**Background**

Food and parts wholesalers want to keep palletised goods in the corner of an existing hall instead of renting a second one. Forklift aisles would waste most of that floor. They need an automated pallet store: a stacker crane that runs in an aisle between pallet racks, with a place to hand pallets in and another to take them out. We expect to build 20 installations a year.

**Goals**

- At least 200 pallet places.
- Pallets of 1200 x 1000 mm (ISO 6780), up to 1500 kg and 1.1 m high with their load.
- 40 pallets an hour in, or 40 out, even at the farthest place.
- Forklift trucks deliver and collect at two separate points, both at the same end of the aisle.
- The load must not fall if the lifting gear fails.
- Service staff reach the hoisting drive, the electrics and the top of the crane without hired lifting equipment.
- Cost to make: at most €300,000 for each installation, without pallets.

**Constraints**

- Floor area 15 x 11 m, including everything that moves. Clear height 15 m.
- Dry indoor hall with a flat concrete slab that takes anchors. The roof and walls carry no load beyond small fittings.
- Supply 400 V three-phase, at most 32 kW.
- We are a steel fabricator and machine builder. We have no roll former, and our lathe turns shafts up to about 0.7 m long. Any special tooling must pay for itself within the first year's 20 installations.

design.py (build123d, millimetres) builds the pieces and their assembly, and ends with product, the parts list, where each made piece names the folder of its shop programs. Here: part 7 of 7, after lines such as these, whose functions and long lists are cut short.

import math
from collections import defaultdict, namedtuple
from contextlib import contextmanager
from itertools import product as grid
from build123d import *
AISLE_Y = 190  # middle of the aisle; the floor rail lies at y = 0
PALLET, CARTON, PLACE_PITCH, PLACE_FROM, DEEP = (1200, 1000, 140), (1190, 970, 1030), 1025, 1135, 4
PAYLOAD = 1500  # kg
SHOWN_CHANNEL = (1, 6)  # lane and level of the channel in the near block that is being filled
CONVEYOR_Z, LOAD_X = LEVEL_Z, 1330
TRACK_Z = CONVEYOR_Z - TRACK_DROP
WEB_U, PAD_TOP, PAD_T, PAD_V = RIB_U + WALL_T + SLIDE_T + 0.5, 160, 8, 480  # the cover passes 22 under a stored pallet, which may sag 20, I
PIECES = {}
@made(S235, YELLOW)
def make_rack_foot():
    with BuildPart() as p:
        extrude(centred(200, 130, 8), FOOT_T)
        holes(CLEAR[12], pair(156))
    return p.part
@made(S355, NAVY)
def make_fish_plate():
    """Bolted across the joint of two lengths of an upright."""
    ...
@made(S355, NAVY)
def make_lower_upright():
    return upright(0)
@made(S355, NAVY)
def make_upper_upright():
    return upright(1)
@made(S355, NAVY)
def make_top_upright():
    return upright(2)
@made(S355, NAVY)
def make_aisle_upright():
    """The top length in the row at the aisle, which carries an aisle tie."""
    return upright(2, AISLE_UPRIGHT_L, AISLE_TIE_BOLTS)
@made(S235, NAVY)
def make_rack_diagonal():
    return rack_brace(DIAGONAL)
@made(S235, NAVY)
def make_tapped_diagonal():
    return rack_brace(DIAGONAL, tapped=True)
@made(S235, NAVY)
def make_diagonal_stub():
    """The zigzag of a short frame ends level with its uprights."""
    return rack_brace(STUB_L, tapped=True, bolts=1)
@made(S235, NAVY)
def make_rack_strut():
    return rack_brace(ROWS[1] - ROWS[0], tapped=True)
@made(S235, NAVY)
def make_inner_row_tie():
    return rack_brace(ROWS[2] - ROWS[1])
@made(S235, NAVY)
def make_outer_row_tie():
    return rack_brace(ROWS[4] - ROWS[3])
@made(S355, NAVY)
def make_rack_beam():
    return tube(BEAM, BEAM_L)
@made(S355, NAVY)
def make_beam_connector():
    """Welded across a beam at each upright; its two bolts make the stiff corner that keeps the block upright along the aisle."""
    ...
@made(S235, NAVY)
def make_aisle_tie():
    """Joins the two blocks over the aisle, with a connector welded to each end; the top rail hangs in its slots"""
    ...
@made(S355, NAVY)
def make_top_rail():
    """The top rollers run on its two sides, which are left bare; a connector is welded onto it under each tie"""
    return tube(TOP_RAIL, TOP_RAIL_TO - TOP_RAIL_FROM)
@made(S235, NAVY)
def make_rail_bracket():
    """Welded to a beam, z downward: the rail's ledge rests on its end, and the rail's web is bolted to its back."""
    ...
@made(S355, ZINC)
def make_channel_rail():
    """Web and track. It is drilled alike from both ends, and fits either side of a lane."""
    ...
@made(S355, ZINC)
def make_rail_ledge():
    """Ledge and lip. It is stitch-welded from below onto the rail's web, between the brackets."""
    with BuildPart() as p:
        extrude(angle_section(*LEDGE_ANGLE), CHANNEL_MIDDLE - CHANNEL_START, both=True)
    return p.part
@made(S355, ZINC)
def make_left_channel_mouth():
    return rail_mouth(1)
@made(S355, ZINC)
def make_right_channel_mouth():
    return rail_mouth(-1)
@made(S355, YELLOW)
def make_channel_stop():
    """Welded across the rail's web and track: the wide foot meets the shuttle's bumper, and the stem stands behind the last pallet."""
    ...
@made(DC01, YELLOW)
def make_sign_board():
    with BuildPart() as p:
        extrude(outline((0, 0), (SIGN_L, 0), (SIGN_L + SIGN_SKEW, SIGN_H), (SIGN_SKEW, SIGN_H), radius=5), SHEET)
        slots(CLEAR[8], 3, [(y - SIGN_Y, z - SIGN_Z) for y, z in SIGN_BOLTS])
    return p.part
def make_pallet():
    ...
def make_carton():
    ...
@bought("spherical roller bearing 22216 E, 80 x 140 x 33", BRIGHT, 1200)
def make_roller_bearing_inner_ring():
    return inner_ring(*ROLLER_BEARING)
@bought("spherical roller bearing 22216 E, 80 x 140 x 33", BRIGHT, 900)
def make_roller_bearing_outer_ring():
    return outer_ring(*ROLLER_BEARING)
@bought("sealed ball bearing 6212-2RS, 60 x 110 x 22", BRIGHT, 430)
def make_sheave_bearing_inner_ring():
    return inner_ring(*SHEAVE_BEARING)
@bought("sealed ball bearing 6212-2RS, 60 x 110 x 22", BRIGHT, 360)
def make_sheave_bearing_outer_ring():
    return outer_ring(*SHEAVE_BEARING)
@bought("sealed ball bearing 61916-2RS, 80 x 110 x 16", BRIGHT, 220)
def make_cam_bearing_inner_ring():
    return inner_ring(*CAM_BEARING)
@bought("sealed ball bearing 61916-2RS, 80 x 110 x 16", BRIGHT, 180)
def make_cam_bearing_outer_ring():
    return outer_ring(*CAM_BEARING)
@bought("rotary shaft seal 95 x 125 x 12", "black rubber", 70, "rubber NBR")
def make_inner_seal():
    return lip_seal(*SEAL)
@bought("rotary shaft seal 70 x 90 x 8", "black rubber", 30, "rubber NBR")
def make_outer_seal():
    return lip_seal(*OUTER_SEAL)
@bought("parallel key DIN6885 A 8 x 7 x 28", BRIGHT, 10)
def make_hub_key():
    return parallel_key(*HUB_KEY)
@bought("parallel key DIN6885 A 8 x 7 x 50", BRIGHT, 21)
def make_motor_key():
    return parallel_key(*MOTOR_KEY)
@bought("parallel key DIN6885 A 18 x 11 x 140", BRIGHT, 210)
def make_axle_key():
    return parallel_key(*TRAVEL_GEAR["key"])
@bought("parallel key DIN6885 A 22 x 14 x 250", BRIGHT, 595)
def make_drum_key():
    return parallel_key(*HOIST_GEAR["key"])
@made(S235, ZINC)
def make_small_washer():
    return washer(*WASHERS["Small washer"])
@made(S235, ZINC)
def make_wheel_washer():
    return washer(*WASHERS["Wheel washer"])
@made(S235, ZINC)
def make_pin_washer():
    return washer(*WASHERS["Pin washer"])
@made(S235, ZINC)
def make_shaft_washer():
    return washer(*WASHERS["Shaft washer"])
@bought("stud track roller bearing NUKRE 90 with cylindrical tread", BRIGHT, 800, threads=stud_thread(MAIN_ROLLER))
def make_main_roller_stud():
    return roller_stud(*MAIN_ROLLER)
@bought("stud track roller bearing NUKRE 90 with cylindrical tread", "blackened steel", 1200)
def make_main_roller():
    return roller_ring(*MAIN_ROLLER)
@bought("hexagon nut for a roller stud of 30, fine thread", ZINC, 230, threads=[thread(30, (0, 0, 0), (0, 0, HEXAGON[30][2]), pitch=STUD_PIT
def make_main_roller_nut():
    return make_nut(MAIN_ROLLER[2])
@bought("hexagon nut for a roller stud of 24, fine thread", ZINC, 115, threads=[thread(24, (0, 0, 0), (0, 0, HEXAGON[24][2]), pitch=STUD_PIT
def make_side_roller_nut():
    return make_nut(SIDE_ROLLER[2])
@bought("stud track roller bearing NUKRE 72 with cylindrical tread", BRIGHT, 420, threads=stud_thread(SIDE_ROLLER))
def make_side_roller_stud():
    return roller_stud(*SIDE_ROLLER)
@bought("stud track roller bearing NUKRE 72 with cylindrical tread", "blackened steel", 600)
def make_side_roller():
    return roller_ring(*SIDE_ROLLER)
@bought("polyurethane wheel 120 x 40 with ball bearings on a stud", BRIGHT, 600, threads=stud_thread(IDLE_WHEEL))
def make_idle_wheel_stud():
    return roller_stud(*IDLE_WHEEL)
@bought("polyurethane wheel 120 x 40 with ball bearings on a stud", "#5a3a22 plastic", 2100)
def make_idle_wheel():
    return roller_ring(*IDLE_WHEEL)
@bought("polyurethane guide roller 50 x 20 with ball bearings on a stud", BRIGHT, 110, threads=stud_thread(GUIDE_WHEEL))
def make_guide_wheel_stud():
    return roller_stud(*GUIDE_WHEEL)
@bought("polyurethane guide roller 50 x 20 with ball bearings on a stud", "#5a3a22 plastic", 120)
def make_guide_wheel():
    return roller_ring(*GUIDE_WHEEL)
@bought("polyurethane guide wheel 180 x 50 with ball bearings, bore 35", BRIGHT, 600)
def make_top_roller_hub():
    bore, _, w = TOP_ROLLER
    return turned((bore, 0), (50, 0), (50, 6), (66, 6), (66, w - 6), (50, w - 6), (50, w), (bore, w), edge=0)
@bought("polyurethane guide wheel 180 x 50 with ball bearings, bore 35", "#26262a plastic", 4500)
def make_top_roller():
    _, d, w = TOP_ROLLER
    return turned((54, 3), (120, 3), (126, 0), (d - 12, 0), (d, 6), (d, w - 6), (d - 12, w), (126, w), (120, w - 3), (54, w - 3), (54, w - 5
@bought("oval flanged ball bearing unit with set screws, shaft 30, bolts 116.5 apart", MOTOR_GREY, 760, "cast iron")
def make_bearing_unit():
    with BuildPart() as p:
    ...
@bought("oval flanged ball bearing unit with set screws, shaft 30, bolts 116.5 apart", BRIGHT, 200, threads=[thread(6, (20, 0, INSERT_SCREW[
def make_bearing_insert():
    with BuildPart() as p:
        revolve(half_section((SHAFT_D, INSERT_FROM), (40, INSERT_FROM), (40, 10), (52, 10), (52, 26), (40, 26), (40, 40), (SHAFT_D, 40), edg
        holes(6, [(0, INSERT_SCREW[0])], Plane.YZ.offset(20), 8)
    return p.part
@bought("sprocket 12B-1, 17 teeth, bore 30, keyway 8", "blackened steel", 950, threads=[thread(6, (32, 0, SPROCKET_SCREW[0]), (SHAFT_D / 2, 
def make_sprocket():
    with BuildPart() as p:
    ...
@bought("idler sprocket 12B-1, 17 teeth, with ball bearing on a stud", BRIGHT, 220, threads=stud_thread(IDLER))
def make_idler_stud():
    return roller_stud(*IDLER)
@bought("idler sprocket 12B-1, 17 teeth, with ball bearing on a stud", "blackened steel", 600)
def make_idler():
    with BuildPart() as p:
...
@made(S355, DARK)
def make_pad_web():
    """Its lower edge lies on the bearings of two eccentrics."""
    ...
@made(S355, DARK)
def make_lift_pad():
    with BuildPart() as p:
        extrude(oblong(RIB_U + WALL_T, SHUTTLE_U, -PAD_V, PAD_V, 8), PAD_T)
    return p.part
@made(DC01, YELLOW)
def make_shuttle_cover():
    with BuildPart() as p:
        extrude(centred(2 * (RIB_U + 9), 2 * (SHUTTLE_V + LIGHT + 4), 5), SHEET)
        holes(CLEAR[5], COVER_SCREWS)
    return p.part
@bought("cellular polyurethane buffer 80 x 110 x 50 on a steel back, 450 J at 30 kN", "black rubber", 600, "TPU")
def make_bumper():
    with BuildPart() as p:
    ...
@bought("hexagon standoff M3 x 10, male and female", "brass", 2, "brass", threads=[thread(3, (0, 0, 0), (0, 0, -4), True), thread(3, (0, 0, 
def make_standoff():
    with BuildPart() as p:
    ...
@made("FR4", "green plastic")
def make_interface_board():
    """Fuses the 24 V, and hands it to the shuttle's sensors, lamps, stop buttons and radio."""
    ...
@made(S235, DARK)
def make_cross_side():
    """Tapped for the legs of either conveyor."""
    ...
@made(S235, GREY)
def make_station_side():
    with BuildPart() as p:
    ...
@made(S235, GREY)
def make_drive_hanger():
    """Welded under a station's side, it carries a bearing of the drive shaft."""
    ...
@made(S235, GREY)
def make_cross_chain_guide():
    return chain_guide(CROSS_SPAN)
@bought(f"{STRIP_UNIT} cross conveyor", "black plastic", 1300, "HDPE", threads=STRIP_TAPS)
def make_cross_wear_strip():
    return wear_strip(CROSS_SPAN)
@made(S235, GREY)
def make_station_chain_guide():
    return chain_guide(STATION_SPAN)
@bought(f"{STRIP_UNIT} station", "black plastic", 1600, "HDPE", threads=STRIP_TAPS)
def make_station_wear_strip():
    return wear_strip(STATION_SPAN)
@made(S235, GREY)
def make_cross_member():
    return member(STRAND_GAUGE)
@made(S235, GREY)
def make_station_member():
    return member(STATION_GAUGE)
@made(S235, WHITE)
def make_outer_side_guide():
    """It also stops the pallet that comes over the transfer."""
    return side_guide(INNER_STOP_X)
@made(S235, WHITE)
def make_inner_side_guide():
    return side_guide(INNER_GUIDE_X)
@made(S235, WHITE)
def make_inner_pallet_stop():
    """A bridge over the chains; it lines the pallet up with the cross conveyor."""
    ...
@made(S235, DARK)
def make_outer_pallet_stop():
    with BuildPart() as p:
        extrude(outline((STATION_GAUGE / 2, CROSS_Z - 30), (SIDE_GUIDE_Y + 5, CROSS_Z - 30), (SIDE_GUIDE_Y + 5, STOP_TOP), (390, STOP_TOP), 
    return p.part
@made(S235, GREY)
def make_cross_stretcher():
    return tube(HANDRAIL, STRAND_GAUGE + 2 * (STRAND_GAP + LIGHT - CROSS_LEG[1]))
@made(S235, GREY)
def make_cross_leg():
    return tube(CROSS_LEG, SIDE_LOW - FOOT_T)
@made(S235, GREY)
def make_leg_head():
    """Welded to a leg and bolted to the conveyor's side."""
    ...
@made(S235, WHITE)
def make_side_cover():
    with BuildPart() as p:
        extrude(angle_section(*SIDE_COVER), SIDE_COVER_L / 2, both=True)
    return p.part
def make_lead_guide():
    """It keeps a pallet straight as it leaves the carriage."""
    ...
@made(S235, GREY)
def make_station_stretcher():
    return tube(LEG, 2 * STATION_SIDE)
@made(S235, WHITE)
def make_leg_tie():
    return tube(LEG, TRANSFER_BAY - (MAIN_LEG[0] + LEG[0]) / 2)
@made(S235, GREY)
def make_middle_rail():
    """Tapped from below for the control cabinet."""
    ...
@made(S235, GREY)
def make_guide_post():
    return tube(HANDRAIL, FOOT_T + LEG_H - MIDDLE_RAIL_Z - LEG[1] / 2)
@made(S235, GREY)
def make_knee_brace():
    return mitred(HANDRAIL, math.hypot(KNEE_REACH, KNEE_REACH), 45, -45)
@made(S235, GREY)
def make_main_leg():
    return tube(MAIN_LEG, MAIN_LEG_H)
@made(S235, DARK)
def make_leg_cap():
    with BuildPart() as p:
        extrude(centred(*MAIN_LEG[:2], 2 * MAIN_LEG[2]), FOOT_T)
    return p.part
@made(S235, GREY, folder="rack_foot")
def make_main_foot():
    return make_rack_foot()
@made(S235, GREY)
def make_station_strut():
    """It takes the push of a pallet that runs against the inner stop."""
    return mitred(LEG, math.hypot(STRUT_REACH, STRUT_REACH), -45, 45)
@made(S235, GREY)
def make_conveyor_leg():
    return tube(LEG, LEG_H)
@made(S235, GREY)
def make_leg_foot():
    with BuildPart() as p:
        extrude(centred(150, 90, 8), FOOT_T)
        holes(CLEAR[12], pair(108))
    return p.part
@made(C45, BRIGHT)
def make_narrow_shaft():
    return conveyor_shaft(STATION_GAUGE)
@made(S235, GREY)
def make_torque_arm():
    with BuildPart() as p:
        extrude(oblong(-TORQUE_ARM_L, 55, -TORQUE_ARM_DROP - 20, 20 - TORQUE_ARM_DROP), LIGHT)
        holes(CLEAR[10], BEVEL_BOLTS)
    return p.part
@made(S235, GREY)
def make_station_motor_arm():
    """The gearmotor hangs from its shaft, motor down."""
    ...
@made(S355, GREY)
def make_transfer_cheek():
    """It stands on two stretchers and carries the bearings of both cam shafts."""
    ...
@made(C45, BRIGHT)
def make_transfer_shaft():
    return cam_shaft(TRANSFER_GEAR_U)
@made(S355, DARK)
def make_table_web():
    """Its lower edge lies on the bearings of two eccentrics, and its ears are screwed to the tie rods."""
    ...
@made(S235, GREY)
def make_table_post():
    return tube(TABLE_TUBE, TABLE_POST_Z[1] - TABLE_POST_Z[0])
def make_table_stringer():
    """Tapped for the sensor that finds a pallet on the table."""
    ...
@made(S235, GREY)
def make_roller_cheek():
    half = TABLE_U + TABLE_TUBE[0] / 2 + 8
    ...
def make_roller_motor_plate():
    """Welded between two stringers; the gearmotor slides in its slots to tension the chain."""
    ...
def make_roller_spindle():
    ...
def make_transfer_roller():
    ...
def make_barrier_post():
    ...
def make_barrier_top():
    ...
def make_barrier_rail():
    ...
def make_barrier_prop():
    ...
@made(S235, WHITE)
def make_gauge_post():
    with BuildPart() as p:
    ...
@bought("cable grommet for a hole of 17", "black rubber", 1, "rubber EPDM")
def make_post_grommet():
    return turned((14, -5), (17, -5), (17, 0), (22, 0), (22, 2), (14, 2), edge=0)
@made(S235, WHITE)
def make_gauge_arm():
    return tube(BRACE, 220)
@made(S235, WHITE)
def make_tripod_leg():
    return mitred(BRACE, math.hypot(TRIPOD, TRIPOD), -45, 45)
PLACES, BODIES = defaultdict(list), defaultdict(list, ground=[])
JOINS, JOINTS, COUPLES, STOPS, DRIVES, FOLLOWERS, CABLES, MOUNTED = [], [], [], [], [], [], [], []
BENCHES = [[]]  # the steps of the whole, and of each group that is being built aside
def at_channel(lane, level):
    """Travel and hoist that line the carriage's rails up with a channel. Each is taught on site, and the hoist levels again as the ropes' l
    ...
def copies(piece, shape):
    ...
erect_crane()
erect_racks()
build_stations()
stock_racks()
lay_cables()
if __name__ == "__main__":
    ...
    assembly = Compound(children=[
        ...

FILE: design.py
        *copies("Table stringer", make_table_stringer()),  # Table stringer
        *copies("Roller motor plate", make_roller_motor_plate()),  # Roller motor plate
        *copies("Roller motor", make_roller_motor()),  # Roller motor
        *copies("Roller motor output", make_roller_motor_output()),  # Roller motor output
        *copies("Motor sprocket", make_motor_sprocket()),  # Motor sprocket
        *copies("Roller spindle", make_roller_spindle()),  # Roller spindle
        *copies("Transfer roller", make_transfer_roller()),  # Transfer roller
        *copies("Roller chain", make_roller_chain()),  # Roller chain
        *copies("Barrier post", make_barrier_post()),  # Barrier post
        *copies("Barrier rail", make_barrier_rail()),  # Barrier rail
        *copies("Barrier top", make_barrier_top()),  # Barrier top
        *copies("Barrier prop", make_barrier_prop()),  # Barrier prop
        *copies("Station box", make_station_box()),  # Station box
        *copies("Pallet", make_pallet()),  # Pallet
        *copies("Carton", make_carton()),  # Carton
        *copies("Lead guide", make_lead_guide()),  # Lead guide
    ])
    product = {
        "name": "Single-mast pallet stacker crane with shuttle",
        "yearly": 20,

        "pieces": PIECES, "bodies": BODIES, "joins": JOINS, "joints": JOINTS, "stops": STOPS, "couples": COUPLES, "drives": DRIVES,
        "followers": FOLLOWERS,
        "tools": [{"on": "Lift pad-1", "at": [LOAD_X, AISLE_Y, TRACK_Z + PAD_TOP], "payload_kg": PAYLOAD}],
        "carries": [{"on": ["Lift pad-1", "Lift pad-2"], "newtons": 9.81 * PAYLOAD}],
        # 400 V 3~ 80 A: busbar, collector, 4 x 16 mm2, main switch (locked off from outside), breaker, two safety contactors, filter,
        #   regenerative unit.
        # Two 16 A breakers: one before the contactors for control supply and charger, one behind the filter for the mast feed.
        # Earth: the busbar's fourth pole, to a stud each on base, backplate, cabinet, switch panel, both doors and carriage; motors by
        #   their cable.
        # 560 V link: hoist inverter (46 A, 69 peak) feeds the hoist motor by 4 x 10 mm2, travel inverter (32 A, 48 peak) the travel
        #   motor by 4 x 4 mm2; each has its own brake and encoder cable. The regenerative unit feeds the braking resistor.
        # 24 V 20 A, control supply: safety controller, network switch and two fans. The controller works the contactor coils, safe
        #   torque off, beacon and lamp; it reads the governor and tension switches, the stop buttons on the cabinet and at both upper
        #   decks, and, through the base terminals, the stop button on the base, the distance laser and the data link.
        # Failsafe WLAN, IEC 61784-3: network switch, Ethernet cable, access point on the cabinet's roof. Its clients are the carriage
        #   box, the shuttle and both station boxes. Any stop button, or 100 ms without a telegram, drops the contactors in the cabinet
        #   and in both station boxes, takes the shuttle's torque off and applies all brakes.
        # Mast feed, 25 A (400 V, 54 V from the charger, 24 V): collector, carriage box; from there the conveyor motor (1.8 A),
        #   latch and charging plate, and on its failsafe inputs the load pin, barcode reader, limit switch, the latch's end switch,
        #   two overhang eyes and the pallet eye.
        # 48 V 60 A, shuttle battery, charged through the brush: shuttle controller, and by a hybrid cable each the run motor (27 A,
        #   50 peak) and the lift motor (19 A, 30 peak) with their brakes and encoders. Its 24 V 2 A go to the interface board, and on to
        #   radio, lamps and sensors; the two stop buttons lie in series in both channels of its safe torque off. Ethernet cables
        #   join it to the radio and both service sockets; the radio has a coaxial lead to the antenna at each end.
        # 400 V 16 A, plugged in at each station box: through its two safety contactors, four reversing starters with brake outputs feed
        #   two conveyor motors (1.8 A each), the transfer's lift motor (1.8 A, hybrid cable) and its roller motor (1.1 A). Its 24 V inputs read
        #   two stop buttons, eight light barriers, three end eyes, the transfer's eye and the lift's encoder; a stud earths the frame.
        "cables": CABLES,
        "order": BENCHES[0],
        "show": [{"move": {"input conveyor": 360, "output conveyor": -360, "input transfer lift": 180, "output transfer lift": 180}, "seconds": 0.4},
                 {"move": {"input rollers": -720, "output rollers": -720, "conveyor": -360, "input cross conveyor": -360, "output cross conveyor": 360, "latch": LATCH_STROKE}, "seconds": 0.5},
                 {"move": {"travel": 2400, "hoist": 3000, "input transfer lift": 0, "output transfer lift": 0}, "seconds": 1.2},
                 {"move": at_channel(*SHOWN_CHANNEL), "seconds": 1.8},
                 {"move": {"latch": 0, "lift": 180}, "seconds": 0.4},
                 {"move": {"shuttle": -PLACE_FROM - (DEEP - 2) * PLACE_PITCH}, "seconds": 1},
                 {"move": {"lift": 0}, "seconds": 0.4},
                 {"move": {"shuttle": 0}, "seconds": 0.8},
                 {"move": {"travel": 0, "hoist": 0, "latch": LATCH_STROKE}, "seconds": 1.5}],
        # Mass without pallets, estimated: crane 6.1 t, track 0.6 t, racks 14 t, stations 1.6 t.
        "spec": {"grams": 22_300_000, "volts": 400, "watts": 32000},
        "tolerances": {"together": [["Mast foot", "Pedestal top"]]},
        "stands": False, "mounted": MOUNTED,
    }
